A rental firm lends small six-axis industrial arms to workshops for machine loading and light assembly. An arm changes site every few weeks, is programmed by beginners and sometimes runs at full speed into the end of its travel. It works in coolant mist, beside machine doors that leave little width. Between hires, one depot fitter must be able to return it to service. Customers bring their own grippers, so air and signals must reach the forearm without loose hoses along the arm.

The firm keeps its own control cabinets and stands. The maker builds machinery in light alloys. Tooling must pay back within two years, and assembly is by hand at benches.

| Need | Target or limit |
|---|---|
| Volume | 1,500 a year |
| Factory cost, without cabinet | EUR 6,500 |
| Payload | 7 kg, its centre up to 50 mm from the flange's centre |
| Reach, shoulder axis to wrist centre | 666 mm |
| Turn about the vertical | at least 300° |
| Speed | first three axes 250°/s, wrist axes 370°/s |
| Continuous twist at the tool | 8 N m |
| Repeatability | ±0.05 mm |
| Width of shoulder and upper arm | 250 mm |
| Mass | 50 kg, a two-person lift |
| Protection | IP54 |
| Full-speed, full-load run into an end of travel, first three axes | structural housings reusable |
| Repair | any drive changed without cutting a cable |
| Lines to the forearm | two air, eight signal |
| Tool flange | ISO 9409-1-31.5-4-M5 |
| Stand | four M10 on a 160 mm square; two 6 mm dowels 82 mm ahead of centre, 62 mm to each side |

## Design

**What the load asks of each axis**

The load's centre can lie 98 + 50 = 148 mm from the wrist axis J5, if the flange stands 98 mm out. With the arm stretched level it is 814 mm from the shoulder J2, and the load alone asks 7 × 9.81 × 0.814 = 56 N m. I add an estimated 60 N m for the links at J2, and 20 N m at the elbow J3.

Links of 320 mm, and of 345 mm with a 20 mm offset, give 320 + √(345² + 20²) = 666 mm.

**Gears that don't rattle**

At 764 mm, the flange's reach, 3 arc minutes of play in a planetary gear is 0.67 mm. That rules it out for ±0.05 mm, so all six axes get strain wave gears. Hollow ones at J1 and J4 also let the harness through.

| Axis | Static need, N m | Rated / peak, N m | Motor × ratio × 0.7, N m | Speed | Motor |
|---|---|---|---|---|---|
| J1 | none | 76 / 216 | 2.39 × 81.6 → 137 | 375°/s | 5,100 rpm |
| J2 | 116 | 137 / 333 | 2.39 × 101 → 169 | 285°/s | 4,800 rpm |
| J3 | 34 + 20 = 54 | 62 / 134 | 1.27 × 80 → 71 | 410°/s | 5,470 rpm |
| J4 | 10 + wrist | 15.7 / 33 | 0.32 × 75 → 17 | 480°/s | 6,000 rpm |
| J5 | 10 + wrist | 16 / 37 | 0.32 × 85 → 19 | 420°/s | 5,950 rpm |
| J6 | 3.4 | 17.9 / 42 | 0.32 × 80 → 17.9 | 450°/s | 6,000 rpm |

J6 is sized by the 8 N m of twist, to which a load off its axis adds up to 3.4. A size 14 gear, rated near 5 N m at 50:1 and 8 at 80:1, falls short, so it is size 17 like J4 and J5. Its ratio is 80:1, because 50:1 could leave only 0.32 × 50 × 0.7 − 3.4 = 7.8 N m. Three motor sizes serve six axes, which helps the cost: two of 750 W, one of 400 W and three of 100 W, all with brakes.

J1's crossed roller bearing carries the whole arm. Even J2's peak and the weight added up, 333 + 116 = 449 N m, stay under the 580 N m of tilt that it allows.

**Keeping the shoulder narrow**

| Choice | Alternative | Why it loses |
|---|---|---|
| J2 motor on its axis, inside the upper arm's drum | Motor outside the shoulder | Its 118 mm on a 216 mm fork makes 334 mm; the limit is 250 |
| Fork with a hollow far cheek | One-sided shoulder | The motor fills the axis, so the harness has no way through |
| J3 motor 190 mm below the elbow, with a belt | Motor at the elbow | Its 1.5 kg would sit 320 mm from J2, not 139 mm: five times the inertia |
| Cast links | Links milled from billet | The upper arm alone needs a block of about 450 × 205 × 188 mm, 47 kg |

J2's reducer sits on the near cheek. The far cheek is a separate casting with a 100 mm hole for the harness. It carries a 110 × 140 × 16 ball bearing whose outer ring slides, so only the reducer locates the arm along the axis. J3 and J5 likewise pair a reducer with a smaller bearing on a hollow trunnion.

**Stops for beginners**

J1 must turn 300°. Two 44° buffers in the path of the dog's 8.4° nose would leave 264°. So the buffers lie in a track below that path, and only the narrow lug of a steel block between them stands in it. That gives 340°. At 375°/s a stretched arm brings them about ½ × 10.9 × 6.54² = 233 J; whether the urethane takes that and the drive's push is to be worked out before release.

J2 and J3 have only a few degrees beyond their ranges, too short a stroke for urethane. Their buffers are soft aluminium and crush:

- J2: ½ × 10.9 kg m² × (4.97 rad/s)² = 135 J, with the inertia estimated for a load centred 814 mm out. The waist is 11 × 12 mm and 20.9 mm long. At a flow stress of 155 MPa it takes 148 J in 6.1 mm, just over what is needed once the weight's work of about 10 J is added, but only if the motor stops pushing at once. If it pushes on at its peak, it and the weight add 449 / 0.063 × 0.0075 = 53 J, and the waist takes 190 J in 7.5 mm. So the stops stand 3° further in than the short crush needs, which gives it 9.4 mm. The track's end then bears 32 kN on 14.3 × 12 mm, as the reducer's pocket cuts away its inner edge. That is 186 MPa, and the casting yields at 200: too close on an estimated flow stress, so the end needs a larger face or a steel backing, unless a press test clears it.
- In normal use the drive's peak and the weight press it with 449 / 0.063 = 7.1 kN. It yields at 132 mm² × 145 MPa = 19 kN.
- J3: about 86 J, into a 22 × 15 × 6 mm block.

**Materials and processes at 1,500 a year**

| Pieces | Material | Process, and what it asks |
|---|---|---|
| Base, turret, cheek, upper arm, elbow, forearm, wrist | A356, T6 | Gravity die cast round sand cores; walls about 5 mm, seats milled |
| Covers | A356, T6 | Gravity die cast over a steel punch; drafted bosses, no core |
| J6 housing, cap, tool flange, clamp ring | C45 | Turned, blackened |
| Stop dogs and J1 block | C45 | Milled from flat bar |
| Trunnions, round plates, J4 tube | 6061-T6 | Turned; a trunnion's journal and pilot in one chucking |
| J1 tube | 6061-T6 | Sawn tube, grooved |
| Belt motor plates | 6061-T6 | Milled, with slots to tension the belts |
| Reducer pulleys | 6061-T6, hard anodised | Turned, teeth milled |
| Plates, brackets, cable carriers | DC01, zinc plated | Laser cut; some bent |
| Gaskets | NBR | Die cut |
| J1 buffers | Urethane, 60 Shore D | Cut from sheet |
| J2 and J3 buffers | 3003-H14 | Cut from plate |
| Battery board | FR4 | Circuit board |

Permanent moulds suit this volume; quotes must show whether they pay back over the 3,000 arms of two years. High-pressure dies cost more and would crush the sand cores that form the closed rooms.

Motors, reducers, belts, bearings, seals, connectors and fittings are bought.

**A harness that stays inside**

The harness rises through J1 in a tube of 31 mm bore; its sleeved bundle is 26.2 mm across. At J2 it makes a rolling loop of 57 mm radius round the motor. The loop's bend travels half as far as the joint turns, so its length hardly changes. It passes J3 through the hollow trunnion and J4 through a 16 mm bore. Two air tubes and the user cable end on top of the forearm.

Shaft seals at J1, J3 and the tool flange, O-rings, gaskets and sealant on the bolted joints keep mist out. On the reducer's side, J2, J4 and J5 have only the sealing that the reducer itself brings.

**Building and repairing it**

1. Put buffers, block and seal in the base. Lower in the turret with its reducer, then add the J1 belt drive.
2. Fit J2's reducer to the upper arm and screw the arm to the near cheek. Push in the motor, then add the far cheek while feeding the cable loop.
3. Hold the elbow in its fork. Insert reducer, bearing and trunnion, then the belt drive.
4. Fit J4's drive and screw on the forearm through a 50 mm hole in its fork's root.
5. Hang the wrist, its bearing already in, between its reducer and trunnion. Build J6 on the bench and push it in from the front.
6. Complete the harness, then fit the covers.

Each motor has plugs near it. Cables that pass J4 also break under the elbow cover, so its belt comes off without a cut. J2's motor comes out once the far cheek is off. A loop in the base lets the rear plate come out for a battery change.

**Check against the brief**

| Target | Verdict |
|---|---|
| Volume | Permanent moulds allow it; the bench hours for 1,500 arms a year are to be worked out |
| Cost | Not costed; castings, three motor sizes and cut buffers serve it, but a priced parts list must come before release |
| Payload | Met on static torque; closest are J3, 54 of 62 N m, and J2, 116 of 137 N m. J4 and J5 have over 5 N m left for the wrist, enough for 5 kg at the flange's face, and it is lighter |
| Reach | Met, 666 mm |
| Turn | Met, 340° |
| Speed | Met by ratio: at least 285 and 420°/s |
| Twist | Met, 17.9 N m with a centred load, and 0.32 × 80 × 0.7 − 3.4 = 14.5 N m with the full load 50 mm off J6's axis |
| Repeatability | To be tested |
| Width | Met, 225 mm over the arm covers |
| Mass | Estimated at 40 kg; to be weighed |
| IP54 | To be tested, first at J2, J4 and J5 |
| End-of-travel run | Missed at J3, not shown at J1, whose buffers still lack their sum, and to be tested on all three axes. J2's buffers have room to halt it with its motor still pushing, 7.5 of 9.4 mm, but the track's end behind them must be strengthened or cleared by a press test. J3's sum spares the castings with only a few joules in hand, and only if the motor stops pushing at once, so its stops must stand further in, to give the buffers a longer crush and to halt J3 before a turned forearm meets the prongs. How far is to be worked out, and with it the land on the elbow that backs the buffers; it costs some range |
| Repair | To be tried on the first arm, by one fitter |
| Lines, stand | Met: two air tubes, and a user cable to eight-pole sockets; four 11 mm holes on a 160 mm square, and two reamed 6 mm holes 82 mm ahead and 62 mm to each side |
| Tool flange | Met in screws, pin, 20 mm recess and 40 mm rim. A plain 52 mm rim would let grippers centre only on the recess, so its front 6 mm are turned down; what is left at 52 mm shields the seal |

Weak spots that remain:

- A full-speed crash is still a repair. The buffer is renewed, and after the worst case at J3 so are its far bearing and reducer. J2's reducer screws may slip, and its stop tilts J1's bearing with over 1,000 N m, past the 580 that it allows, so that bearing is checked too. This stays open: the reducer's maker must confirm the overload, or J2 needs buffers that crush more softly over a longer way.
- J4 and J6 turn more than once round, have no hard stops and rely on the controller.
- The forearm nearly fills the gap between the upper arm's prongs, so J3 gives up range at both ends, whether J4 is turned or not.
- The cables through J4 twist by ±190° in a short length and are wearing parts, whose life is to be tested.
- Drawing the tool flange to change its seal costs a new bearing, because the ring is bonded on.

I haven't yet drawn the change to J3's stops that the table above calls for, so the model below still lacks it. It holds up the arm's release, since without it the arm falls short of the brief.

design.py (build123d, millimetres) builds the pieces and their assembly, and ends with product, the parts list, where each made piece names the folder of its shop programs. Its other words: bodies: what moves as one, the first standing still; joins: how the copies of a body hold; joints: a tree, each at 0 in the pose drawn; couples: gears, screws, belts and cables; cables: drawn only; order: each copy with the way it comes from, and how far; show: about six seconds of the product at work; stands: false if it is held, hung or bolted down; mounted: what a wall, door or bench holds; flexes: a piece that bends as the hinge; yearly: how many are made in a year; spec: the ratings, loads, sizes and flows of such a product; drives: what moves each axis; tools: tool points with their payload; tolerances: datums, sizes and fits that matter, by piece. Part 1 of 5:

FILE: design.py
"""Six-axis industrial arm, 7 kg, 666 mm to the wrist centre."""
import math
from collections import namedtuple
from contextlib import contextmanager
from dataclasses import dataclass
from functools import cache

from build123d import *


# ================================================================ axes and pose
SHOULDER_Z, UPPER_ARM, ELBOW_OFFSET, FOREARM, FLANGE_X = 417, 320, 20, 345, 98
LEAN = 21.3
RAKE = 11.3  # between the prongs and the line from J2 to J3
J1_RANGE, J2_RANGE, J3_RANGE = (-170, 170), (-107, 117), (-66, 205)  # from home: upper arm upright, forearm square to it
J4_RANGE, J5_RANGE, J6_RANGE = (-190, 190), (-135, 135), (-360, 360)
OVERRUN = 0.3  # degrees from the controller's limit to a stop's buffer
PAYLOAD = 7

# ================================================================ common sizes
WALL, COVER_WALL, SHEET, PANEL_T, POST_D = 5, 3, 3, 5, 14
RUBBER, GASKET = 1, 0.8  # a gasket as cut, and as its screws squeeze it
FOAM, FOAM_GAP = 3, 2
LEAD_IN = 0.5  # chamfer at each seat
EDGE_BREAK = 0.3  # taken off the milled edges that a hand meets
PLAY = 0.04  # comes off each pilot and sliding journal
FINE_PLAY = 0.02  # comes off the pilots that centre an open gear set
BOND = 0.06  # added to a seat, for retaining compound
FLOAT = 0.5  # between a sliding bearing ring and its shoulder
LIP, SEAL_GRIP = 0.6, 0.3  # what a shaft seal's lip is stretched by; interference of rubber in its seat
CORD, CORD_GROOVE = 1.5, (2, 1.2)  # O-rings; width and depth of their grooves
PITCH = {3: 0.5, 4: 0.7, 5: 0.8, 6: 1, 8: 1.25}
CLEAR = {3: 3.4, 4: 4.5, 5: 5.5, 6: 6.6, 10: 11}
HEAD = {3: 5.5, 4: 7, 5: 8.5, 6: 10, 8: 13}
SINK = {3: 6, 4: 8.5, 5: 9.5, 6: 11}
HEX_KEY = {3: 2.5, 4: 3, 5: 4, 6: 5, 8: 6}
BUTTON = {4: (7.6, 2.2, 2.5)}  # ISO 7380: the head's diameter and height, and its key
DRILL_POINT, REAM_STOCK = 140, 0.2
PIN_D, PIN_L = 6, 16
DIAMOND_LAND, DIAMOND_WAIST = 1.2, 4.6  # of the diamond pin's head
PIN_OVER, HOLE_UNDER = 0.01, 0.02  # hardened m6 stop pins, in holes reamed undersize
WASHER = {4: (4.3, 9, 0.8), 5: (5.3, 10, 1)}  # ISO 7089
UP, DOWN = (Align.CENTER, Align.CENTER, Align.MIN), (Align.CENTER, Align.CENTER, Align.MAX)
WAYS = {"+X": (1, 0, 0), "-X": (-1, 0, 0), "+Y": (0, 1, 0), "-Y": (0, -1, 0), "+Z": (0, 0, 1), "-Z": (0, 0, -1)}
CENTRE = ((0, 0),)

# ================================================================ outer sizes
# Base: origin on the floor, on J1
FOOT_HALF, FOOT_T, FOOT_R, FOOT_PITCH = 97, 18, 16, 160
FOOT_WASHER = (8.4, 24, 2)  # ISO 7093, M8
RELIEF_HALF, RELIEF_H = 62, 5
BASE_TOP, BASE_R = 217, (92, 89)
BOX_BACK, BOX_TOP, BOX_HALF = -150, 192, (68, 61)

# Turret: the base's origin
TURRET_Z, TURRET_HALF, TURRET_GAP, TURRET_FLOOR = 219, 108, 74, 320.5
TURRET_WALL, TURRET_BEVEL, GAP_ROUND = 6, 17, 2
CHEEK_SEAM, CHEEK_SEAT, CHEEK_LEDGE = 37, 90, 319
# z, front, back, front corner x, back corner x, corner y, side, crown of the side. The waist clears the prongs over the stroke of J2's buffers
TURRET_ROWS = [(TURRET_Z, 83, 83, 55, 55, 62, 83, 9), (241, 87, 86.5, 58, 55.5, 69, 89, 8.5), (263, 87, 86.5, 61, 57, 76, 93.5, 7.5),
               (285, 86, 72, 64, 54.5, 83, 98, 6), (307, 85, 53, 67, 48.5, 89, 102, 4), (329, 80, 49, 70, 47.5, 94, 105.5, 2),
               (351, 73.5, 54.5, 71, 53, 97, 107.5, 0.8), (373, 73.5, 64.5, 71.5, 62, 98, TURRET_HALF, 0.4),
               (395, 77, 74, 73, 70.5, 98, TURRET_HALF, 0.4), (SHOULDER_Z, 78, 78, 73.5, 73.5, 98, TURRET_HALF, 0.4)]
LUG_X, LUG_Y, LUG_Z, LUG_D, LUG_BLEND = 49, 93, 236, 17, 4

# Upper arm: origin on J3, z along the prongs. Outlines are bands round circles (x, z, r)
DRUM = (UPPER_ARM * math.sin(math.radians(RAKE)), -UPPER_ARM * math.cos(math.radians(RAKE)))
DRUM_R, DRUM_HALF = 75.5, 72.5
DRUM_ROOM, DRUM_DRAFT = 66, 2  # half the width inside, and what the wall draws in over it
PRONG_R, PRONG_L, PRONG_GAP, PRONG_FLOOR, PRONG_PAD, PRONG_SEAT = 63.5, 182, 66.5, 73, 75, 94
PRONG = ((0, 0, PRONG_R), (0, -PRONG_L, PRONG_R))
TRUNK = ((*DRUM, DRUM_R), (122, -166, -60), (30, -150, 25), (0, -PRONG_L, 59), (-104, -307, -90))
SADDLE = ((0, -167, -30), (150, -219, 30), (150, 120, 30), (-150, 120, 30), (-150, -219, 30))
SADDLE_R, PRONG_ROUND, PRONG_BLEND = 20, 2.5, 6
ARM_COVER = ((0, 0), (6.5, 0.3), (17.5, 14))  # height, inset

# Elbow: origin on J3, x along the forearm
ELBOW_BACK, ELBOW_FRONT, ELBOW_HALF, HUB_R, HUB_HALF = -58, 76, 58, 55.5, 64.5
HUB_BOSS = ((63, -22, 5.5), (57, -20, 5.5))  # on the near side, in front of the hub
# x, half width, top, bottom, radius of the belly
ELBOW_ROWS = [(ELBOW_BACK, ELBOW_HALF, 77, -83, 52), (-28, ELBOW_HALF, 76.5, -86, 52), (0, ELBOW_HALF, 76, -86, 52), (26, ELBOW_HALF, 75.5, -81, 52),
              (48, ELBOW_HALF, 75, -70, 52), (64, ELBOW_HALF, 74.7, -55, 53), (ELBOW_FRONT, 57, 74.5, -38, 54)]
ELBOW_CROWN, ELBOW_CAP = (-68, 57.3, 75, -80.5, 51.3), (-100, 51, 40, -62, 45)

# Forearm: origin on J4, above J3
FORE_ROOT, FORE_START, ROOT_R = 77.5, 84, 54
FORE_GAP, FORE_FLOOR, FORE_PAD, FORE_SEAT, FORK_X, FORK_WALL = 40.5, 49, 46, 50, 248, 12
FORE = ((FOREARM, 0, 52.5), (205, -1242.5, 1300), (FORE_START + 26, 29, 26), (FORE_START + 26, -29, 26), (205, 1242.5, 1300))
FORE_COVER = ((0, 0), (3.5, 0.2), (14.5, 16))  # height, inset
PORT_X, PORT_L, PORT_W = 279, 24, 17  # passage for tool hoses
DECK_X, DECK_Z, DECK_HALF = (142, 230), 59, 31  # pad for the user's sockets
AIR_ELBOW_TURN, FITTING_L = 115, 3.8
GREASE_PLUG, PORT_PLUG = (6, 10, 3, 8), (5, 8, 3.5, FITTING_L)  # thread, head, its height, length

# Wrist: origin on J5. Its sides are flat, to pass between the prongs
WRIST_HALF, WRIST_FACE, COLLAR_X, COLLAR_R, COLLAR_ROOT = 39, 57, 42, 50, 82
WRIST = ((32, 21, 20), (-30, 11, 30), (-30, -11, 30), (32, -21, 20))
NOSE_D, NOSE_X, NECK_D, NECK_X, CAP_X, BOSS_D = 94, 74, 72, 84, 90, 52


# ================================================================ outlines and features
def polar(r, degrees, about=(0, 0)):
    return about[0] + r * math.cos(math.radians(degrees)), about[1] + r * math.sin(math.radians(degrees))


def ring(d, count, start=0, about=(0, 0)):
    return tuple(polar(d / 2, start + 360 * k / count, about) for k in range(count))


def swung(places, degrees):
    """Spots or circles, turned about the origin."""
    return tuple((*polar(y, degrees + 90, polar(x, degrees)), *radius) for x, y, *radius in places)


def corners(a, b, about=(0, 0)):
    return tuple((about[0] + i * a, about[1] + j * b) for i, j in ((1, 1), (-1, 1), (-1, -1), (1, -1)))


def point(way, level, spot=(0, 0)):
    """A spot, given in the two axes across the way, at a level along it."""
    k = "XYZ".index(way[1])
    return Vector(*spot[:k], level, *spot[k:])


def facing(way, level, spot=(0, 0), turn=0):
    """A place whose z looks that way."""
    return Plane(point(way, level, spot), x_dir=(0, 1, 0) if way[1] == "X" else (1, 0, 0), z_dir=WAYS[way]).location * Rot(0, 0, turn)


def girdle(circles, inset=0):
    """The face inside a band laid anticlockwise round circles (x, y, r); a negative r is a hollow."""
    circles = [(x, y, r - inset) for x, y, r in circles]
    pairs = list(zip(circles, circles[1:] + circles[:1]))
    normals = [math.degrees(math.atan2(b[1] - a[1], b[0] - a[0]) - math.acos((a[2] - b[2]) / math.dist(a[:2], b[:2]))) for a, b in pairs]
    edges = []
    for k, (a, b) in enumerate(pairs):
        come, go = normals[k - 1], normals[k]
        swept = (go - come) % 360 if a[2] > 0 else -((come - go) % 360)
        edges.append(Edge.make_three_point_arc(*(polar(a[2], come + swept * f, a) for f in (0, 0.5, 1))))
        edges.append(Edge.make_line(polar(a[2], go, a), polar(b[2], go, b)))
    return Face(Wire(edges))


def bowed(points, blend=4):
    """The face inside arcs that bow out by a rise from each corner (x, y, rise) to the next; the corners are blended."""
    arcs = []
    for (x, y, rise), after in zip(points, points[1:] + points[:1]):
        a, b = Vector(x, y), Vector(*after[:2])
        arc = Edge.make_three_point_arc(a, (a + b) / 2 + (b - a).normalized().cross(Vector(0, 0, 1)) * rise, b)
        arcs.append(Edge.make_three_point_arc(arc @ (blend / arc.length), arc @ 0.5, arc @ (1 - blend / arc.length)))
    blends = [Edge.make_bezier(a @ 1, a @ 1 + a % 1 * blend * 2 / 3, b @ 0 - b % 0 * blend * 2 / 3, b @ 0) for a, b in zip(arcs, arcs[1:] + arcs[:1])]
    return Face(Wire([edge for pair in zip(arcs, blends) for edge in pair]))


def level_edges(shape, plane, height):
    return [e for e in shape.edges() if all(abs(plane.to_local_coords(e @ t).Z - height) < 1e-3 for t in (0, 0.3, 1))]


def slab(plane, circles, levels, rounds=()):
    """A drafted body on a girdle, through levels (height, inset), with the edges at some heights rounded (height, radius)."""
    with BuildPart() as body:
        loft([plane.offset(height) * girdle(circles, inset) for height, inset in levels], ruled=True)
        for height, radius in rounds:
            fillet(level_edges(body.part, plane, height), radius)
    return body.part


def posts(way, start, end, spots, d):
    """Round bosses along an axis, from one level to another."""
    axis = "+" + way[1]
    return [Solid.make_cylinder(d / 2, abs(end - start), Plane(facing(axis, min(start, end), spot, 17))) for spot in spots]


def webbed(plane, start, end, spots, d, outwards):
    """Bosses between two heights over a plane, each widening into the wall that lies at an angle from it."""
    return [slab(plane, ((*spot, d / 2), (*polar(1.2 * d, outward, spot), 0.8 * d)), ((start, 0), (end, 0))) for spot, outward in zip(spots, outwards)]


def block(x=(-500, 500), y=(-500, 500), z=(-500, 600)):
    return Solid.make_box(abs(x[1] - x[0]), abs(y[1] - y[0]), abs(z[1] - z[0]), Plane((min(x), min(y), min(z))))


def turned(profile):
    """A body about z through points (diameter, z)."""
    with BuildPart() as body:
        with BuildSketch(Plane.XZ):
            with BuildLine():
                Polyline([(d / 2, z) for d, z in profile], close=True)
            make_face()
        revolve(axis=Axis.Z)
    return body.part


def collar(bore, d, start, end, edge=0.3):
    """A ring about z with its edges broken."""
    e = 2 * edge
    return turned([(bore, start + edge), (bore + e, start), (d - e, start), (d, start + edge), (d, end - edge), (d - e, end), (bore + e, end), (bore, end - edge)])


def rounded(a, b, r, about=(0, 0)):
    """The circles of a rectangle with half sides a and b and corners of radius r."""
    return tuple((*spot, r) for spot in corners(a - r, b - r, about))


def sector(r, width, half, corner=1.5):
    """Part of a ring, half an angle to each side of x, with its corners rounded."""
    with BuildSketch() as outline:
        with BuildLine():
            outer, inner = CenterArc((0, 0), r + width / 2, -half, 2 * half), CenterArc((0, 0), r - width / 2, -half, 2 * half)
            Line(outer @ 1, inner @ 1)
            Line(inner @ 0, outer @ 0)
        make_face()
        fillet(outline.vertices(), corner)
    return outline.face()


@dataclass(frozen=True)
class Cut:
    """Like holes whose mouths lie at one level and look one way.
    kind: drill, tap, ream, pocket, seat (H7, with a lead-in) or track (a curved slot, "arc": radius, from, to).
    sink: the diameter and height of a counterbore that stands on the level. edge: a chamfer at a pocket's mouth."""
    kind: str
    way: str
    level: float
    spots: tuple
    d: float
    depth: float
    sink: tuple = ()
    arc: tuple = ()
    edge: float = 0

    @property
    def floor(self):
        return self.below(self.depth)

    @property
    def drilled(self):
        """Diameter and depth of the drill that goes first."""
        if self.kind == "tap":
            return self.d - PITCH[self.d], self.depth + 2 * PITCH[self.d]
        return (round(self.d - REAM_STOCK, 1), self.depth + 1) if self.kind == "ream" else (self.d, self.depth)

    def below(self, depth):
        return self.level - depth * sum(WAYS[self.way])

    def places(self, above=0):
        return [facing(self.way, self.below(-above), spot) for spot in self.spots]

    def solid(self):
        d, depth = self.d, self.depth
        if self.kind == "track":
            r, start, end = self.arc
            with BuildPart() as track:
                with BuildSketch():
                    SlotArc(Edge.make_three_point_arc(*(polar(r, -a if self.way == "+Y" else a) for a in (start, (start + end) / 2, end))), d)
                extrude(amount=-depth)
            return track.part
        mouth = [(0, self.sink[1]), (self.sink[0], self.sink[1]), (self.sink[0], 0), (d, 0)] if self.sink else [(0, 0.2), (d, 0.2)]
        if self.kind == "seat" or self.edge:
            edge = self.edge or LEAD_IN
            mouth = [(0, 0.2), (d + 2 * edge + 0.4, 0.2), (d, -edge)]
        if self.kind in ("seat", "pocket"):
            return turned([*mouth, (d, -depth), (0, -depth)])
        drill, reach = self.drilled
        pilot = [(drill, -depth), (drill, -reach)] if drill < d else []
        return turned([*mouth, (d, -depth), *pilot, (0, -reach - drill / 2 / math.tan(math.radians(DRILL_POINT / 2)))])


def steps(way, level, spot, *bores):
    """Bores (kind, diameter, level of the floor), each in the floor of the one before."""
    levels = [level, *(bore[2] for bore in bores)]
    return [Cut(kind, way, mouth, (spot,), d, abs(floor - mouth)) for (kind, d, floor), mouth in zip(bores, levels)]


def machined(blank, cuts):
    with BuildPart() as piece:
        add(blank)
        for cut in cuts:
            tool = cut.solid()
            with Locations(cut.places()):
                add(tool, mode=Mode.SUBTRACT)
    return piece.part


# ================================================================ drives
Bolts = namedtuple("Bolts", "pcd count m start", defaults=(0,))
# Diameters of the robot cables. Power: three phases and earth of 0.75 mm2 (heavy) or 0.25 mm2 (light), and a brake pair
HEAVY_D, LIGHT_D, SIGNAL_D, AIR_D, EARTH_D = 6.5, 5, 4.5, 4, 2.5
# AC servo motor: (diameter, length) of brake, encoder, pilot and shaft; key width; thread in the shaft's end; its power lead; whether its leads plug in
Frame = namedtuple("Frame", "side stator brake encoder pilot bolts flange shaft key end lead watts torque grams plugged", defaults=(False,))
FRAME_80 = Frame(80, 68, (64, 30), (52, 20), (70, 3), Bolts(90, 4, 6, 45), 8, (19, 35), 6, 6, HEAVY_D, 750, 2.39, 2700)
FRAME_60 = Frame(60, 64, (56, 28), (48, 20), (50, 3), Bolts(70, 4, 5, 45), 8, (14, 25), 5, 5, HEAVY_D, 400, 1.27, 1500)
FRAME_40 = Frame(40, 46, (38, 22), (36, 17), (30, 2.5), Bolts(45, 4, 3, 45), 5, (8, 18), 3, 3, LIGHT_D, 100, 0.32, 550, True)
KEY_BACK = 0.05  # a keyway's room over its key, as a share of the key's width (DIN 6885-1: 0.3 at 6 x 6)
STATOR_INSET = 0.8  # from the flange's side to the flats behind it
HUB_FLOOR, END_SCREW = {6: 3, 5: 3, 3: 1.5}, {6: 16, 5: 16, 3: 8}  # by the thread in the shaft's end
OUTLET_TURN, OUTLET_BACK, OUTLET_L = 10, 17, 10  # the blocks from which a motor's two leads come
LEAD_PLUG, LEAD_NOSE, LEAD_SOCKET = (6.5, 10), (3, 6, 7), 2

# Wire-to-wire connectors: the socket snaps into a window, the plug is the live half, and no kind fits another
Connector = namedtuple("Connector", "name width length")
POWER_WAY, ENCODER_WAY, USER_WAY = Connector("Motor", 14, 20), Connector("Encoder", 9, 15), Connector("User line", 9, 18)
SOCKET_H, SOCKET_TAIL, SOCKET_WALL, SOCKET_EAR, PLUG_H, PLUG_NOSE, WINDOW_PLAY = 8, 14, 1.3, 1.6, 12, 7, 0.2
LATCH_W, LATCH_T, LATCH_GAP, LATCH_BARB, LATCH_Z = 4, 0.8, 0.3, 0.4, (-1, -2.6)

# Closed strain wave unit: z runs toward the output, whose face lies "reach" in front of the flange; "back" is the cover behind it
Unit = namedtuple("Unit", "flange thick bolts body reach back out out_bolts shaft bore ends in_bolts")
UNIT_32 = Unit(142, 11, Bolts(132, 12, 5, 15), 115, 31, 6, 97, Bolts(72, 12, 5), 54, 36, (-21, 39), Bolts(45, 6, 4))
UNIT_25 = Unit(110, 9, Bolts(102, 12, 4, 15), 90, 27, 6, 76, Bolts(57, 12, 4), 42, 29, (-19, 33), Bolts(35.5, 6, 3))
UNIT_17 = Unit(84, 7, Bolts(74, 12, 3), 64, 13, 28.5, 54, Bolts(40, 12, 3), 32, 19, (-42.5, 11), Bolts(25.5, 6, 3))
UNIT_FLAT = Unit(78, 4.5, Bolts(70, 8, 3), 62, 17, 1, 52, Bolts(34, 12, 3), 24, 8, (-9, 14), Bolts(16, 4, 3))  # the belt runs between its screws' heads
RATIO = {"J1": 50, "J2": 100, "J3": 80, "J4": 50, "J5": 100, "J6": 80}
OUT_STEP, UNIT_THREAD = 3, 7.5  # the output stands out of the body; depth of the units' threads

# J2 hat unit, size 32: z runs from its plate to the turret's cheek
HAT_D, HAT_RING, HAT_L, HAT_OUT, HAT_PILOT, HAT_TEETH, HAT_THREAD = 142, 20, 42, 110, 104, 81.3, 12
HAT_BOLTS, SHOULDER_BOLTS = Bolts(132, 12, 5), Bolts(96, 16, 5)
# J6 cup set, size 17: z is measured from J5
CUP_D, CUP_W, CUP_TEETH, CUP_BOSS, CUP_BORE, CUP_FLOOR = 60, 6.5, 43.2, 27.2, 11, 3.6
CUP_BOLTS, CUP_OUT_BOLTS, CAP_BOLTS = Bolts(54, 12, 3), Bolts(19, 6, 5), Bolts(63.5, 8, 3, 22.5)
CUP_X, CUP_OUT_X, SPIGOT_D, SPIGOT_X = 48.6, 70, 67, 45.4
CUP_ROOM, CUP_RELIEF = 46, 1  # the bore round the cup goes on into the motor plate, clear of the wave generator and the cup's rim
TOOL_BOLTS, TOOL_RECESS, TOOL_RIM, TOOL_RIM_X = Bolts(31.5, 4, 5, 45), 20, 40, FLANGE_X - 6  # ISO 9409-1-31.5-4-M5; behind the rim, a wider collar shields the seal

# bore, outside, width
SHOULDER_BEARING, ELBOW_BEARING, SMALL_BEARING, FLANGE_BEARING = (110, 140, 16), (60, 78, 10), (40, 52, 7), (30, 55, 10)
BASE_SEAL, UNIT_SEAL, FLANGE_SEAL, HAT_SEAL, CUP_SEAL = (115, 127, 6), (90, 102, 6), (40, 52, 5), (30, 47, 7), (18, 24, 3)
PLATE_RING, SPLINE_RING, HAT_FACE_RING = 79, 84, 114  # bores of the O-rings round the J2 grease room
J1_TUBE, J4_TUBE, TUBE_PROUD = (31, 34, 109), (16, 18, 77), 6  # each end of a tube stands free, for its bush
J4_TUBE_FLANGE, J4_TUBE_BOLTS = (32, 3), Bolts(25, 3, 3, 90)
J4_TUBE_FRONT = J4_TUBE_FLANGE[1] + J4_TUBE_BOLTS.m + TUBE_PROUD
ROLLER_X, CAP_NIP = NECK_X - 1 - FLANGE_BEARING[2], 0.15  # the cap stands off the housing, so that it clamps the outer ring
JOURNAL_D = FLANGE_BEARING[0] - FINE_PLAY  # the flange's journal, h7, at its least; the inner ring is set on it with retaining compound

# HTD belts, ISO 13050: pitch, land under the pitch line, back over it, a tooth's foot and height, belt width, pulley's flange;
# the pulley's groove: its depth, the radii of its bottom and tips, and half of its mouth
Belt = namedtuple("Belt", "pitch land back tooth width rim depth bottom tip mouth")
HTD5, HTD3 = Belt(5, 0.57, 1.2, (2.9, 2.06), 9, 1.5, 2.16, 1.6, 0.48, 2.12), Belt(3, 0.38, 0.8, (1.7, 1.17), 6, 0.8, 1.28, 0.95, 0.3, 1.28)
# teeth at motor and reducer, the belt's length, its middle over the motor's face, thickness of the motor plate
Stage = namedtuple("Stage", "frame belt small large length mid plate")
J1_STAGE, J3_STAGE = Stage(FRAME_80, HTD5, 30, 48, 340, 26, 10), Stage(FRAME_60, HTD5, 36, 36, 560, 23.5, 8)
J4_STAGE, J5_STAGE = Stage(FRAME_40, HTD3, 32, 48, 240, 17.5, 8), Stage(FRAME_40, HTD3, 40, 34, 396, 18.5, 5)
SLIDE = 4  # travel in a motor plate's slots, to tighten the belt
HAT_PLATE, J2_PLATE, J6_PLATE = 8, 9, 7
J6_SEAL_Z = J6_PLATE - CUP_RELIEF  # J6's input seal is pressed flush with the relief's floor, and the motor's pilot backs it
J2_PLATE_D, J2_PLATE_PILOT, J2_PLATE_BOLTS = 110, 82, Bolts(96, 4, 5, 15)  # the wave generator passes the pilot's bore
J2_MOTOR_TURN = -45  # the blocks of its leads stay clear of the cable carrier over J2's range

# Hollow trunnions: flange and its thickness, pilot, shoulder, bore, bearing, how far pilot and shoulder reach, and how deep the screws' heads are sunk
Trunnion = namedtuple("Trunnion", "flange thick bolts pilot shoulder bore bearing wall reach sunk", defaults=(0,))
ELBOW_TRUNNION = Trunnion(100, 8, Bolts(90, 6, 4), 80, 65, 48, ELBOW_BEARING, PRONG_PAD - PRONG_GAP, PRONG_PAD - HUB_HALF)
WRIST_TRUNNION = Trunnion(66, 6, Bolts(56, 6, 3, 30), 46, 43, 32, SMALL_BEARING, FORE_PAD - FORE_GAP, FORE_PAD - WRIST_HALF, 3.2)
CHEEK_BORE, CHEEK_SHOULDER = 100, 117

# Stop of J5: a pin at a radius; its diameter and length; the diameter and height of the urethane buffer on its free end
Stop = namedtuple("Stop", "r pin length buffer high")
J5_STOP = Stop(44, 6, 14, 10, 6)
# Steel dogs of J1 and J2: radius, width, half angle, thickness, what the screws grip, their heads' room; the dowels' radius from the axis, diameter and length.
# Two hardened dowels key each to its reducer's flange and take the blow; two of the flange's screws hold it down.
# The dowels are pressed into the dog; their slip in the flange takes up the scatter of the holes' distance
Dog = namedtuple("Dog", "r width half thick grip room pin_r pin pin_l")
J1_DOG, J2_DOG = Dog(69, 22, 32, 8, 3, 10, 64, PIN_D, PIN_L), Dog(63, 14.6, 31, 15, 9, 12, 63, 8, 20)
DOG_DOWELS = {J1_DOG: "Dog dowel", J2_DOG: "J2 dog dowel"}
DOG_SPOTS = tuple(polar(HAT_BOLTS.pcd / 2, side * 180 / HAT_BOLTS.count) for side in (1, -1))
DOWEL_ANGLE, DOWEL_SLIP, HAT_SINK = 25, 0.1, (11, 5.5)
# Their buffers lie in the ends of a milled track: its radius, width and depth; the buffer's width, height and angle
Buffer = namedtuple("Buffer", "r track deep width high angle")
J1_BUFFER, J2_BUFFER = Buffer(74.5, 14.6, 26, 13, 25, 44), Buffer(J2_DOG.r, 16.2, 15, 15.6, 12, 28)
# J1's is urethane. J2's is soft aluminium, with a waist that crushes and has room to swell: the waist's width, and the angles at which it starts and ends
WAIST_W, WAIST = 11, (2.5, 21.5)
# At J1 the dog's nose meets the lug of a steel block, holds its tail down and drives it along the track into one buffer or the other
DOG_NOSE, DOG_NOSE_H = (J1_DOG.r + 0.5, 20, 4.2), 10
BLOCK_W, BLOCK_HALF, BLOCK_H, TRACK_WALL = J1_BUFFER.track - 0.4, 16, J1_BUFFER.deep + 1.5, 7
BLOCK_LUG = (J1_BUFFER.r, BLOCK_W - 0.6, 180 - J1_RANGE[1] - OVERRUN - DOG_NOSE[2])
# J3's steel dog is a plug in a bore of the far prong. Its nose (radius, width, half angle) stands in the gap beside the elbow, and its flange lies under the cover
J3_STOP_R, J3_PLUG_D, J3_PLUG_H = 68.5, 30, PRONG_PAD - PRONG_GAP
J3_NOSE, J3_NOSE_H, J3_NOSE_CORNER = (J3_STOP_R, 24, 6), 7.5, 1
J3_DOG_T, J3_DOG_GRIP, J3_DOG_M, J3_PAD_RIM = 8, 4, 5, 3
J3_DOG_SPOTS = tuple(polar(J3_STOP_R, side * 21) for side in (1, -1))
J3_DOG = tuple(circle for spot in J3_DOG_SPOTS for circle in ((J3_STOP_R, 0, J3_PLUG_D / 2 + 2.5), (*spot, 7.5)))
# It crushes a soft aluminium buffer against one end or the other of a land on the elbow. The buffer's screw stands near the land
J3_BUFFER_W, J3_BUFFER_L, J3_BUFFER_T, J3_BUFFER_M, J3_BUFFER_SINK = 22, 15, 6, 3, 3.2
J3_BUFFER_SPOT, BED_CORNER = (J3_STOP_R, J3_BUFFER_L - 1.5 * J3_BUFFER_M), 3.5

# What holds the harness: saddles over a wrap of foam, tabs with a tie round their neck, and rubber-lined P-clips
SLOT_PITCH, FLAT_BUNDLE = 5, (42.5, 9.5)
J1_BUNDLE, J2_BUNDLE, J3_BUNDLE, J4_BUNDLE, TUBE_BUNDLE, J5_BUNDLE = 25.6, 21.4, 17.6, 13.4, 13.9, (9.8, 5.4)
CLAMP_SPAN, CLAMP_H, CLAMP_W, CLAMP_T, CLAMP_PITCH, CLAMP_L = 46.5, 11.5, 12, 1, 62, 74
IN_SADDLE = (CLAMP_H - (PRONG_PAD - PRONG_FLOOR)) / 2  # the harness's middle, over a saddle's feet
ANGLE_T, ANGLE_W, ANGLE_FOOT, ANGLE_HOLE, ANGLE_H, ANGLE_NECK = 2, 12, 16, 10, 24, (8, 6)
TIE_Z, TIE_W, TIE_T, TIE_HEAD = 15, 4.8, 1.3, (5.6, 8, 7.9)
J2_TIE_Z, J6_TIE_Z, J2_LEADS = -50, -54, {"encoder": -1, "power": 10}  # on the motors; where J2's leads lie across a flat of its stator
Clip = namedtuple("Clip", "d reach end")  # from the loop's axis to the screw and to the legs' end
CELL_CLIP, WRIST_CLIP, LOOP_CLIP = Clip(14, 14, 20), Clip(10, 12, 18), Clip(21, 18, 24)
CLIP_W, CLIP_T, CLIP_LINER, CLIP_LIP, CLIP_M = 12, 0.8, 1.5, 1.2, 5
BRACKET_W, BRACKET_H, BRACKET_PITCH, BRACKET_CORNER = 33, 33, 20, 7.5
BRACKET_WINDOWS = {"power": (POWER_WAY, (-6.5, 18.7)), "encoder": (ENCODER_WAY, (9, 16.2))}
# What guards it where it moves: braided sleeves, nylon bushes on the tubes' ends, rubber tape under the J1 tie, and wear tape in the drum
BRAID, RUBBER_TAPE, WEAR_TAPE = 0.3, 1.2, 0.5
BUSH_LIP, BUSH_WALL, BUSH_NOSE, BUSH_SKIRT, BUSH_PLAY = {J1_TUBE: 1, J4_TUBE: 0.25}, 2, 3, 5, 0.1
SNAP_LAND, SNAP_W, SNAP_DEPTH = 3.5, 2, {J1_TUBE: 0.4, J4_TUBE: 0.3}  # the groove behind each end of a tube
FINGERS, FINGER_W, FINGER_T, FINGER_GAP, FINGER_RAMP, FINGER_PLAY = 3, 4, 1, 1, 1, 0.2  # a bush's fingers, which snap into it
J1_SLEEVE_Z, J4_SLEEVE_X, J4_SLIT_X, J4_SLIT_TURN = (98, 261), (-60, 150), (108, 140), -25
J1_TIED, J2_TIED, J4_TIED = J1_BUNDLE + 2 * (BRAID + RUBBER_TAPE), J2_BUNDLE + 2 * BRAID, TUBE_BUNDLE + 2 * BRAID
# J2's slack is a rolling loop between the motor and the drum's wall. It leaves the cheek's carrier, turns back in a bend, and ends in a clip on a pad of the drum.
# The bend travels half as far as J2 turns, so the loop's length never changes. LOOP_SPARE: the angle from the carrier to the bend at the forward limit
DRUM_PAD, DRUM_PAD_D, DRUM_PAD_Y, DRUM_LINED = (64, 105), 11, -25, (185, 390)
LOOP_R, LOOP_START, LOOP_SPARE, LOOP_Y = 57, 180, 12, 43
CARRIER_FEET, CARRIER_BRIDGE, CARRIER_ARM = ((46, -41), (-46, -41)), (44, 36, 24, 14), 14  # the bridge's width, its top over J2, its depth and its bend


def spots(bolts, about=(0, 0)):
    return ring(bolts.pcd, bolts.count, bolts.start, about)


def tapped(way, level, bolts, depth, about=(0, 0)):
    return Cut("tap", way, level, spots(bolts, about), bolts.m, depth)


def drilled(way, level, bolts, depth, about=(0, 0), sunk=0):
    return Cut("drill", way, level, spots(bolts, about), CLEAR[bolts.m], depth + 0.3, (SINK[bolts.m], sunk) if sunk else ())


def pitch_r(belt, teeth):
    return teeth * belt.pitch / (2 * math.pi)


def span(stage):
    """The distance between a stage's axes."""
    r1, r2 = pitch_r(stage.belt, stage.small), pitch_r(stage.belt, stage.large)
    free = stage.length - math.pi * (r1 + r2)
    return (free + math.sqrt(free ** 2 - 8 * (r2 - r1) ** 2)) / 4


def stop_hole(stop, way, level, spot, depth):
    return Cut("ream", way, level, (spot,), stop.pin - HOLE_UNDER, depth)


def dowel_spots(dog):
    return tuple(polar(dog.pin_r, side * DOWEL_ANGLE) for side in (1, -1))


def buffer_track(buffer, way, level, spot, start, end):
    """The track whose buffers' faces stand at two angles."""
    beyond = buffer.angle - math.degrees(buffer.track / 2 / buffer.r)
    return Cut("track", way, level, (spot,), buffer.track, buffer.deep, arc=(buffer.r, start - beyond, end + beyond))


def home_mark(way, level, spot, d=4, depth=4):
    """A notch that lines up with another across a joint at home."""
    return Cut("pocket", way, level, (spot,), d, depth)


# ================================================================ seats and holes
# Base
J1_OUT_Z = TURRET_Z - UNIT_32.thick - UNIT_32.reach
DECK_UNDER, DECK_PAD_D, J1_MOTOR_Z, LEDGE_Z, SILL_Z = J1_OUT_Z - 10, 84, 127, 188, 21
J1_MOTOR = (-span(J1_STAGE), 0)
J1_ANGLE = Cut("tap", "-Z", 0, ((-J1_MOTOR[0] - J1_TIED / 2 - ANGLE_HOLE, 0),), 4, J1_STAGE.plate + 1.5)
J1_PLATE, J1_SLOTS = ((34, 46, 9), (-46, 33, 11), (-46, -33, 11), (34, -46, 9), (*J1_ANGLE.spots[0], 7)), ((32, 46), (-47, 30), (-47, -30), (32, -46))
RECESS_Z, BOTTOM_R, BOTTOM_BACK, BOTTOM_HALF = 8, 87, -144, 60
BOTTOM_SPOTS = (*(polar(82, a) for a in (-120, -60, 0, 60, 120)), (-128, 55), (-128, -55))
PANEL_Z, PANEL, WINDOW = 93, rounded(52, 79, 6), rounded(41, 72, 9)
BOTTOM_TAIL = rounded(60, BOTTOM_HALF, 11, (BOTTOM_BACK + 60, 0))
PANEL_SPOTS = (*corners(46.5, 73), (46.5, 0), (-46.5, 0))
BASE_WELL = steps("+Z", BASE_TOP, (0, 0), ("pocket", 164, LEDGE_Z), ("seat", BASE_SEAL[1], LEDGE_Z - BASE_SEAL[2]), ("pocket", UNIT_32.body + 3, J1_OUT_Z + 2),
                  ("seat", UNIT_32.out, J1_OUT_Z), ("pocket", 61, DECK_UNDER - 2))
FOOT_HOLES = Cut("drill", "-Z", 0, corners(FOOT_PITCH / 2, FOOT_PITCH / 2), CLEAR[10], FOOT_T + 1)
FOOT_SEAT = FOOT_T - 1
FOOT_SPOTS = [Cut("pocket", "+Z", FOOT_SEAT + 4, pair, d, 4) for pair, d in ((FOOT_HOLES.spots[::3], 18), (FOOT_HOLES.spots[1:3], 24.5))]  # the rear ones cut into the blend
TRANSIT_L = FOOT_SEAT + FOOT_WASHER[2]
J1_POSTS = Cut("tap", "-Z", J1_MOTOR_Z + J1_STAGE.plate, tuple((J1_MOTOR[0] + x, y) for x, y in J1_SLOTS), 5, 12)
BOTTOM_TAPS = Cut("tap", "-Z", RECESS_Z, BOTTOM_SPOTS, 4, 8)
PANEL_TAPS = Cut("tap", "-X", BOX_BACK, tuple((y, PANEL_Z + z) for y, z in PANEL_SPOTS), 4, 9)
J1_OUT_HOLES = drilled("+Z", J1_OUT_Z, UNIT_32.out_bolts, J1_OUT_Z - DECK_UNDER + 1)
J1_TRACK = buffer_track(J1_BUFFER, "+Z", LEDGE_Z, (0, 0), -BLOCK_HALF, BLOCK_HALF)
BASE_BRACKET = (33, -33)
BASE_POSTS = Cut("tap", "-Z", J1_POSTS.level, tuple((BASE_BRACKET[0] + ANGLE_HOLE, BASE_BRACKET[1] + side * BRACKET_PITCH / 2) for side in (1, -1)), 4, 8)
BASE_CUTS = [*BASE_WELL, J1_TRACK, *FOOT_SPOTS, FOOT_HOLES, J1_OUT_HOLES, J1_POSTS, BASE_POSTS, BOTTOM_TAPS, PANEL_TAPS, home_mark("+Z", BASE_TOP, (-85, 0), 3, 1),
             Cut("ream", "-Z", 0, ((82, 62), (82, -62)), PIN_D, FOOT_T + 1)]

# Turret, its cheek and its cover
J2 = (0, SHOULDER_Z)
J2_OUT_Y, CHEEK_FLOOR, CHEEK_PAD, CHEEK_CLAMP, TUBE_TOP = -96, 82, 84, (5, 340), 248
SEAM_SPOTS, SEAM_DOWELS, SEAM_BOSS = ((62, 249), (48, 305), (-40, 282), (-62, 249)), ((26, 309), (-47, 242)), 22
SEAM_WEBS = (-40, 90, 127, 220)
TONGUE_D, TONGUE_TOP = UNIT_32.flange + 2, 234  # the turret reaches under the cheek, to carry all of the J1 flange
SEAM_SILL, SEAM_SILL_Z = 8, TONGUE_TOP + 7  # the cheek's floor butts on a sill over the tongue, so that the seam is one closed land round the room
LUGS = ((-LUG_X, LUG_Z), (LUG_X, LUG_Z))  # for the transport brackets
CHEEK_COVER_SPOTS = (*(polar(66.5, a, J2) for a in (45, 90, 135)), (-41, 333), (61, 333))
TURRET_TAPS = tapped("-Z", TURRET_Z, UNIT_32.bolts, TONGUE_TOP - TURRET_Z + 2)
SHOULDER_HOLES = drilled("-Y", 5.5 - TURRET_HALF, SHOULDER_BOLTS, TURRET_HALF - 5.5 + J2_OUT_Y, J2, sunk=6)
GREASE_PORT = Cut("tap", "-Y", 3 - TURRET_HALF, ((0, SHOULDER_Z + 27),), 6, 11, (SINK[6], 4))
TURRET_PORT = Cut("tap", "+X", 78.5, ((21, 252),), 4, 7.5, (SINK[4], 9))  # spare thread, closed by a screw
SEAM_PINS = Cut("ream", "+Y", CHEEK_SEAM, SEAM_DOWELS, PIN_D - HOLE_UNDER, 9)
TURRET_UNDER = steps("-Z", TURRET_Z, (0, 0), ("seat", UNIT_32.body, TURRET_Z + UNIT_32.back + 0.5), ("pocket", UNIT_32.shaft + 4, 230.5), ("seat", J1_TUBE[1] + 0.1, TUBE_TOP + 1))
TURRET_SHOULDER = steps("+Y", -TURRET_GAP, J2, ("pocket", HAT_D + 1, -TURRET_GAP - 1), ("pocket", HAT_OUT + 3, -TURRET_GAP - 1 - J2_BUFFER.deep), ("seat", HAT_OUT, J2_OUT_Y))
J1_DOG_ANGLE, J2_DOG_ANGLE, HAT_TURN = 180, 105, -90  # in the axes of the link that carries each
J2_ENDS = tuple(J2_DOG_ANGLE - RAKE - limit - math.copysign(J2_DOG.half + OVERRUN, limit) for limit in J2_RANGE[::-1])
J2_TRACK = buffer_track(J2_BUFFER, "+Y", TURRET_SHOULDER[1].level, J2, *J2_ENDS)
TURRET_CUTS = [*TURRET_UNDER, *TURRET_SHOULDER, J2_TRACK, TURRET_TAPS, SHOULDER_HOLES, GREASE_PORT, TURRET_PORT, SEAM_PINS, Cut("tap", "+Y", CHEEK_SEAM, SEAM_SPOTS, 6, 14),
               Cut("tap", "-Y", -LUG_Y, LUGS, 8, 14), home_mark("-Z", TURRET_Z, (-83.5, 0))]
SEAM_HOLES = Cut("drill", "+Y", CHEEK_SEAM + 13, SEAM_SPOTS, CLEAR[6], 13.3, (SINK[6], 52))
CHEEK_EARTH = (50, 354)
CHEEK_POSTS = Cut("tap", "+Y", CHEEK_PAD, (*ring(CLAMP_PITCH, 2, 0, CHEEK_CLAMP), CHEEK_EARTH, *((x, SHOULDER_Z + z) for x, z in CARRIER_FEET)), 4, 6.5)
CARRIER_TIE = CHEEK_PAD + ANGLE_T - LOOP_Y
CHEEK_WAY = Cut("pocket", "+Y", CHEEK_FLOOR, (J2,), CHEEK_BORE, 12 + SHOULDER_BEARING[2], edge=2.5)
CHEEK_CUTS = [CHEEK_WAY, SEAM_HOLES, CHEEK_POSTS, home_mark("-Y", TURRET_GAP, (DRUM_R + 1, SHOULDER_Z)), Cut("ream", "-Y", CHEEK_SEAM, SEAM_DOWELS, PIN_D, 8),
              Cut("tap", "+Y", CHEEK_SEAT, CHEEK_COVER_SPOTS, 4, 8.5), Cut("tap", "+Y", LUG_Y, LUGS, 8, 14)]
TURRET_COVER_HOLES = Cut("drill", "+Y", CHEEK_SEAT + 5, CHEEK_COVER_SPOTS, CLEAR[4], 5.3, (SINK[4], 13))

# Upper arm and its covers
J2_SEAT_Y = J2_OUT_Y + HAT_L + HAT_PLATE
J3_MOTOR, J3_DOG_ANGLE = (0, -span(J3_STAGE)), RAKE + sum(J3_RANGE) / 2 - 180
J3_PLATE, J3_SLOTS = ((25, 42, 8), (-13, 42, 8), (-27, 27, 7), (-27, -27, 7), (-13, -42, 8), (25, -42, 8)), corners(18, 42, (6, 0))
ARM_COVER_SPOTS = ((0, 56), (-56, -41), (-56, -149), (0, -PRONG_L - 56), (56, -149), (56, -41))
ARM_CLAMP, ARM_BRACKET, ARM_WINDOW = (0, -141), (39.5, -112), 80
DRUM_NEAR = steps("-Y", -DRUM_HALF, DRUM, ("seat", HAT_D, J2_SEAT_Y))
DRUM_FAR = Cut("seat", "+Y", DRUM_HALF, (DRUM,), SHOULDER_BEARING[1] + PLAY, SHOULDER_BEARING[2] + 1.5)  # it goes through, and the harness's loop passes it
DRUM_CLIP = Cut("tap", "-Y", DRUM_PAD_Y - 11, (polar(*DRUM_PAD, DRUM),), CLIP_M, 13, (CLEAR[CLIP_M], DRUM_PAD_Y - 11 - J2_SEAT_Y))
DRUM_TAPS = tapped("-Y", J2_SEAT_Y, HAT_BOLTS, 14, DRUM)
J3_TAPS = tapped("-Y", -PRONG_PAD, UNIT_25.bolts, 10)
J3_POSTS = Cut("tap", "-Y", -PRONG_PAD, tuple((y, J3_MOTOR[1] + x) for x, y in J3_SLOTS), 4, 9.5)
J3_TRUNNION_TAPS = tapped("+Y", PRONG_PAD, ELBOW_TRUNNION.bolts, 10)
J3_DOG_PAD = swung(J3_DOG, J3_DOG_ANGLE)
J3_DOG_SEAT = Cut("seat", "+Y", PRONG_PAD, (polar(J3_STOP_R, J3_DOG_ANGLE),), J3_PLUG_D, J3_PLUG_H + 0.5)
J3_DOG_TAPS = Cut("tap", "+Y", PRONG_PAD, swung(J3_DOG_SPOTS, J3_DOG_ANGLE), J3_DOG_M, J3_PLUG_H + 2)
ARM_POSTS = Cut("tap", "+Y", PRONG_PAD, (*ring(CLAMP_PITCH, 2, 0, ARM_CLAMP),
                                         *(spot for side in (1, -1) for spot in ring(BRACKET_PITCH, 2, 0, (side * ARM_BRACKET[0], ARM_BRACKET[1] - side * ANGLE_HOLE)))), 4, 5.3)
J3_NEAR, J3_FAR = Cut("seat", "-Y", -PRONG_PAD, CENTRE, UNIT_25.body, 9), Cut("seat", "+Y", PRONG_PAD, CENTRE, ELBOW_TRUNNION.pilot, 9)
J3_MARK_ANGLE = 20
ARM_MARK = home_mark("+Y", PRONG_SEAT, polar(PRONG_R + 2.5, J3_MARK_ANGLE), 6, PRONG_SEAT - PRONG_GAP + 0.5)

UPPER_ARM_CUTS = [*DRUM_NEAR, DRUM_FAR, J3_NEAR, J3_FAR, DRUM_TAPS, DRUM_CLIP, J3_TAPS, J3_POSTS, J3_TRUNNION_TAPS, J3_DOG_SEAT, J3_DOG_TAPS, ARM_POSTS,
                  ARM_MARK, home_mark("+Y", DRUM_HALF, polar(DRUM_R - 0.5, RAKE, DRUM)),
                  Cut("tap", "-Y", -PRONG_SEAT, ARM_COVER_SPOTS, 4, 10), Cut("tap", "+Y", PRONG_SEAT, ARM_COVER_SPOTS, 4, 10)]
ARM_COVER_HOLES = Cut("drill", "+Z", 7, ARM_COVER_SPOTS, CLEAR[4], 7.3, (SINK[4], 11))
ARM_COVER_PORTS = Cut("tap", "+Z", 13, ((-29, 25), (29, 25)), 4, 7.5, (SINK[4], 5))  # for the user's hose clips, closed by screws

# Elbow and its cover
J3_OUT_Y, J4, J4_SEAT_X, J4_WALL_X, J4_MOTOR_X = UNIT_25.reach - PRONG_PAD, (0, ELBOW_OFFSET), 60, 47, 5
ELBOW_INNER, ELBOW_PAD_D = J3_OUT_Y + 7, 67
J4_MOTOR = (0, ELBOW_OFFSET - span(J4_STAGE))
J4_PLATE, J4_SLOTS = rounded(23, 32, 7), ((0, 26), (0, -26))
ELBOW_COVER_SPOTS = ((46.5, 62.5), (-46.5, 62.5), (-42, -56), (42, -56))
ELBOW_NEAR = steps("-Y", -HUB_HALF, (0, 0), ("seat", UNIT_SEAL[1], UNIT_SEAL[2] - HUB_HALF), ("pocket", 93, J3_OUT_Y - 2), ("seat", UNIT_25.out, J3_OUT_Y), ("pocket", 48, ELBOW_INNER + 2))
ELBOW_FAR = steps("+Y", HUB_HALF, (0, 0), ("seat", ELBOW_BEARING[1] + BOND, HUB_HALF - ELBOW_BEARING[2]), ("pocket", 72, 50))
ELBOW_NOSE = steps("+X", ELBOW_FRONT, J4, ("pocket", UNIT_17.flange + 2, J4_SEAT_X), ("seat", UNIT_17.body, J4_WALL_X - 1))
J3_OUT_HOLES = drilled("-Y", J3_OUT_Y, UNIT_25.out_bolts, 9)
J4_TAPS = tapped("+X", J4_SEAT_X, UNIT_17.bolts, 6.5, J4)
J4_POSTS = Cut("tap", "-X", J4_MOTOR_X + J4_STAGE.plate, tuple((y, J4_MOTOR[1] + x) for x, y in J4_SLOTS), 4, 9.5)
ELBOW_POSTS = Cut("tap", "-X", -40, ((-16, 63), (16, 63)), 4, 9.5)
J3_LAND = ((20, 0, 14.5), (63, -47.5, 3), (72.5, -37, 3), (72.5, 37, 3), (63, 47.5, 3))  # on the far side; a J3 buffer lies in a milled bed at each end
J3_FACE_ANGLE, J3_BED_Y = 180 - (J3_RANGE[1] - J3_RANGE[0]) / 2 - J3_NOSE[2] - OVERRUN, HUB_HALF - J3_BUFFER_T
J3_BEDS = [swung(rounded(J3_BUFFER_W / 2 + 2 * BED_CORNER, J3_BUFFER_L, BED_CORNER, (J3_STOP_R + BED_CORNER, 0)), side * J3_FACE_ANGLE) for side in (1, -1)]
J3_BED_TAPS = Cut("tap", "+Y", J3_BED_Y, tuple((x, side * z) for x, z in swung([J3_BUFFER_SPOT], -J3_FACE_ANGLE) for side in (1, -1)), J3_BUFFER_M, 6.5)
ELBOW_CUTS = [*ELBOW_NEAR, *ELBOW_FAR, *ELBOW_NOSE, J3_OUT_HOLES, J4_TAPS, J4_POSTS, ELBOW_POSTS, Cut("tap", "-X", ELBOW_BACK, ELBOW_COVER_SPOTS, 4, 8.5), J3_BED_TAPS,
              home_mark("+Y", HUB_HALF, polar(PRONG_R + 3.5, J3_MARK_ANGLE - RAKE), depth=1), home_mark("+X", ELBOW_FRONT, (0, ELBOW_OFFSET - ROOT_R - 3))]
ELBOW_COVER_HOLES = [Cut("drill", "-X", ELBOW_BACK - grip, pair, CLEAR[4], grip, (SINK[4], 40 - grip)) for pair, grip in ((ELBOW_COVER_SPOTS[:2], 5), (ELBOW_COVER_SPOTS[2:], 17.5))]

# Forearm and its covers
J4_OUT_X = J4_SEAT_X + UNIT_17.thick + UNIT_17.reach
ROOT_INNER, J5, J5_MOTOR, J5_MOTOR_Y = J4_OUT_X + 7, (FOREARM, 0), (FOREARM - span(J5_STAGE), 0), -38.5
ROOT_SEAT, ROOT_SEAT_Y = ((ROOT_INNER + 11, 24, 11), (ROOT_INNER + 11, -24, 11)), 25  # milled for the heads of the screws into J4
J5_PLATE, J5_SLOTS = rounded(28, 40, 7), corners(20, 33)
FORE_COVER_SPOTS = tuple((x, side * z) for x, z in ((104, 44.5), (218, 49.5), (344, 45)) for side in (1, -1))
FORE_WEBS = tuple(side * outward for outward in (110, 90, 90) for side in (1, -1))
DECK, DECK_T = rounded((DECK_X[1] - DECK_X[0]) / 2, DECK_HALF, 6, (sum(DECK_X) / 2, 0)), 8
PORT = ((PORT_X + (PORT_L - PORT_W) / 2, 0, PORT_W / 2), (PORT_X - (PORT_L - PORT_W) / 2, 0, PORT_W / 2))
USER_SPOTS, USER_SIDE, USER_T, USER_HOLE, USER_D, USER_PITCH, USER_H, USER_TAIL = ((200, -15), (200, 15)), 26, 2.5, 17, 16, 20, 15, 12
J4_OUT_HOLES = drilled("-X", J4_OUT_X, UNIT_17.out_bolts, 9)
J5_TAPS = tapped("-Y", -FORE_PAD, UNIT_FLAT.bolts, 7, J5)
J5_POSTS = Cut("tap", "-Y", J5_MOTOR_Y, tuple((J5_MOTOR[0] + x, z) for x, z in J5_SLOTS), 4, 10)
J5_TRUNNION_TAPS = tapped("+Y", FORE_PAD, WRIST_TRUNNION.bolts, 7, J5)
AIR_PORTS = Cut("tap", "+Z", DECK_Z, ((152, 0), (170, 0), (222, 0)), 5, DECK_T + 3)  # two air lines, and a port for purging the arm
NIPPLE_PAD, NIPPLE_SEAT = rounded(16, 7, 6, (161, 0)), DECK_Z - DECK_T - 1
FORE_CLIP = Cut("tap", "+Y", FORE_PAD, ((231, 13),), CLIP_M, 8)
FORE_POSTS = Cut("tap", "+Y", J4_TIED / 2, ((172, -37), (194, -37)), 4, 8)
J4_TUBE_TAPS = tapped("-X", J4_OUT_X, J4_TUBE_BOLTS, ROOT_INNER - J4_OUT_X + 1)
J5_PIN = stop_hole(J5_STOP, "+Y", FORE_FLOOR, (FOREARM - J5_STOP.r, 0), FORE_FLOOR - FORE_GAP + 1)
DRIVER_WAY = 50  # through the fork's root, to the screws into J4
USER_TAPS = Cut("tap", "+Z", DECK_Z, tuple(c for spot in USER_SPOTS for c in corners(USER_PITCH / 2, USER_PITCH / 2, spot)), 3, DECK_T + 1.5)
ROOT_BORES = steps("-X", FORE_ROOT, (0, 0), ("seat", UNIT_17.out, J4_OUT_X), ("seat", J4_TUBE[1], ROOT_INNER + 2))
J5_NEAR, J5_FAR = Cut("seat", "-Y", -FORE_PAD, (J5,), UNIT_FLAT.body, 6), Cut("seat", "+Y", FORE_PAD, (J5,), WRIST_TRUNNION.pilot, 6)
FOREARM_CUTS = [*ROOT_BORES, J5_NEAR, J5_FAR, J4_OUT_HOLES, J5_TAPS, J5_POSTS, J5_TRUNNION_TAPS, FORE_CLIP, AIR_PORTS, USER_TAPS, Cut("drill", "+Z", DECK_Z, USER_SPOTS, USER_HOLE, DECK_T + 1),
                FORE_POSTS, J4_TUBE_TAPS, J5_PIN, home_mark("-X", FORE_ROOT, (0, 0.5 - ROOT_R)),
                Cut("tap", "-Y", -FORE_SEAT, FORE_COVER_SPOTS, 4, 11), Cut("tap", "+Y", FORE_SEAT, FORE_COVER_SPOTS, 4, 11)]
FORE_COVER_HOLES = Cut("drill", "+Z", 4, FORE_COVER_SPOTS, CLEAR[4], 4.3, (SINK[4], 11))

# Wrist
J5_OUT_Y, J6_MOTOR_X = UNIT_FLAT.reach - FORE_PAD, CUP_X - CUP_W - J6_PLATE
WRIST_INNER, WRIST_PAD_D = J5_OUT_Y + 5, 41
NOSE_SPOTS = tuple(spot for spot in ring(84, 16, 11.25) if abs(spot[0]) < WRIST_HALF)
WRIST_NEAR = steps("-Y", -WRIST_HALF, (0, 0), ("pocket", UNIT_FLAT.body + 2, J5_OUT_Y - 2), ("seat", UNIT_FLAT.out, J5_OUT_Y))
WRIST_FAR = steps("+Y", WRIST_HALF, (0, 0), ("seat", SMALL_BEARING[1] + BOND, WRIST_HALF - SMALL_BEARING[2]), ("pocket", 48, 28))
WRIST_NOSE = steps("+X", WRIST_FACE, (0, 0), ("seat", SPIGOT_D, J6_MOTOR_X - 0.6))
J5_OUT_HOLES = drilled("-Y", J5_OUT_Y, UNIT_FLAT.out_bolts, 7)
NOSE_TAPS = Cut("tap", "+X", WRIST_FACE, NOSE_SPOTS, 3, 9)
WRIST_PORT = Cut("tap", "-Z", 1 - COLLAR_R, ((51.5, 0),), 4, 7.5, (SINK[4], 2))  # for the zeroing gauge, closed by a screw
J5_TRACK = Cut("track", "+Y", WRIST_HALF, CENTRE, J5_STOP.buffer + 1, 5, arc=(J5_STOP.r, 180 - J5_RANGE[1], 180 - J5_RANGE[0]))
WRIST_CUTS = [*WRIST_NEAR, *WRIST_FAR, *WRIST_NOSE, J5_OUT_HOLES, NOSE_TAPS, WRIST_PORT, J5_TRACK, home_mark("+Z", COLLAR_R, (50, 0), 5, 1)]

# J6 housing, cap and flange: z is measured from J5
CUP_TAPS = tapped("-Z", CUP_X, CUP_BOLTS, 7)
NOSE_CUTS = [CUP_TAPS, tapped("+Z", NECK_X, CAP_BOLTS, 7), Cut("drill", "+Z", NOSE_X, NOSE_SPOTS, CLEAR[3], NOSE_X - WRIST_FACE + 0.3)]
CAP_HOLES = drilled("+Z", NECK_X + 4, CAP_BOLTS, 4, sunk=2.2)
CAP_CUTS = [CAP_HOLES, home_mark("+Z", CAP_X, (BOSS_D / 2 + 3, 0), 2, 0.5)]
FLANGE_TAPS = tapped("-Z", ROLLER_X, CUP_OUT_BOLTS, 7)
FLANGE_CUTS = [FLANGE_TAPS, tapped("+Z", FLANGE_X, TOOL_BOLTS, 10), Cut("ream", "+Z", FLANGE_X, ((0, TOOL_BOLTS.pcd / 2),), 5, 5),
               home_mark("+Z", TOOL_RIM_X, (BOSS_D / 2 - 0.2, 0), 2, TOOL_RIM_X - CAP_X)]
CLAMP_RING_HOLES = drilled("+Z", ROLLER_X, CUP_OUT_BOLTS, ROLLER_X - CUP_OUT_X)
HAT_PLATE_CUTS = [drilled("-Z", 0, HAT_BOLTS, HAT_PLATE), tapped("-Z", 0, J2_PLATE_BOLTS._replace(start=J2_PLATE_BOLTS.start + J2_MOTOR_TURN - HAT_TURN), HAT_PLATE + 4)]
J2_PLATE_CUTS = [drilled("-Z", 0, J2_PLATE_BOLTS, J2_PLATE), tapped("-Z", 0, FRAME_80.bolts, J2_PLATE + 2)]
J6_PLATE_CUTS = [drilled("-Z", 3.2, CUP_BOLTS, J6_PLATE - 3.2, sunk=3.4), tapped("-Z", 0, FRAME_40.bolts, J6_PLATE + 1)]

# Pulleys on the reducers: z from the end of the input shaft; where the teeth start and end, the web, and the recess for its screws
Wheel = namedtuple("Wheel", "stage unit teeth web recess hub", defaults=((),))
J1_WHEEL = Wheel(J1_STAGE, UNIT_32, (10, 22), 11, 54, ((58, -2), (58, 10)))
J3_WHEEL = Wheel(J3_STAGE, UNIT_25, (-2, 11), 5, 42)
J4_WHEEL = Wheel(J4_STAGE, UNIT_17, (-1.5, 5.5), 3.5, 33)
J5_WHEEL = Wheel(J5_STAGE, UNIT_FLAT, (-1.5, 5.5), 3.5, 24)

# Rear plate: x to the right and y up, seen from behind
MAIN_SPOT, MAIN_FLANGE, MAIN_CUTOUT, MAIN_PITCH, MAIN_TAIL = (-17, 0), (43, 113, 4), (35, 86), (32, 103), 14  # size 16B bulkhead housing
AIR_SPOTS, AIR_TAIL, PANEL_USER, EARTH_SPOT = ((33, 35), (33, 7)), 13, (29, -19), (24, 57)
PANEL_USER_H = 25
BATTERY_SPOT, BATTERY = (10, 21), (14.5, 50)
BOARD_SPOT, BOARD, BOARD_HOLES, BOARD_GRID, STANDOFF_H, STANDOFF_STUD = (4, -50), (34, 54, 1.6), ((0, 22), (0, -22)), (22, 10), 20, 5
MAIN_TAPS = Cut("tap", "+Z", PANEL_T, corners(MAIN_PITCH[0] / 2, MAIN_PITCH[1] / 2, MAIN_SPOT), 4, PANEL_T + 2)
PANEL_USER_TAPS = Cut("tap", "+Z", PANEL_T, corners(USER_PITCH / 2, USER_PITCH / 2, PANEL_USER), 3, PANEL_T + 2)
STANDOFF_TAPS = Cut("tap", "+Z", PANEL_T, tuple((BOARD_SPOT[0] + y, BOARD_SPOT[1] + x) for x, y in BOARD_HOLES), 3, PANEL_T + 2)
AIR_TAPS = Cut("tap", "+Z", PANEL_T, AIR_SPOTS, 5, PANEL_T + 2)
PANEL_CUTS = [MAIN_TAPS, PANEL_USER_TAPS, STANDOFF_TAPS, AIR_TAPS, Cut("tap", "+Z", PANEL_T, (EARTH_SPOT,), 4, PANEL_T + 2),
              Cut("tap", "+Z", PANEL_T, ((BATTERY_SPOT[0] + CELL_CLIP.reach, BATTERY_SPOT[1]),), CLIP_M, PANEL_T + 2), Cut("drill", "+Z", PANEL_T, PANEL_SPOTS, CLEAR[4], PANEL_T + 0.3)]
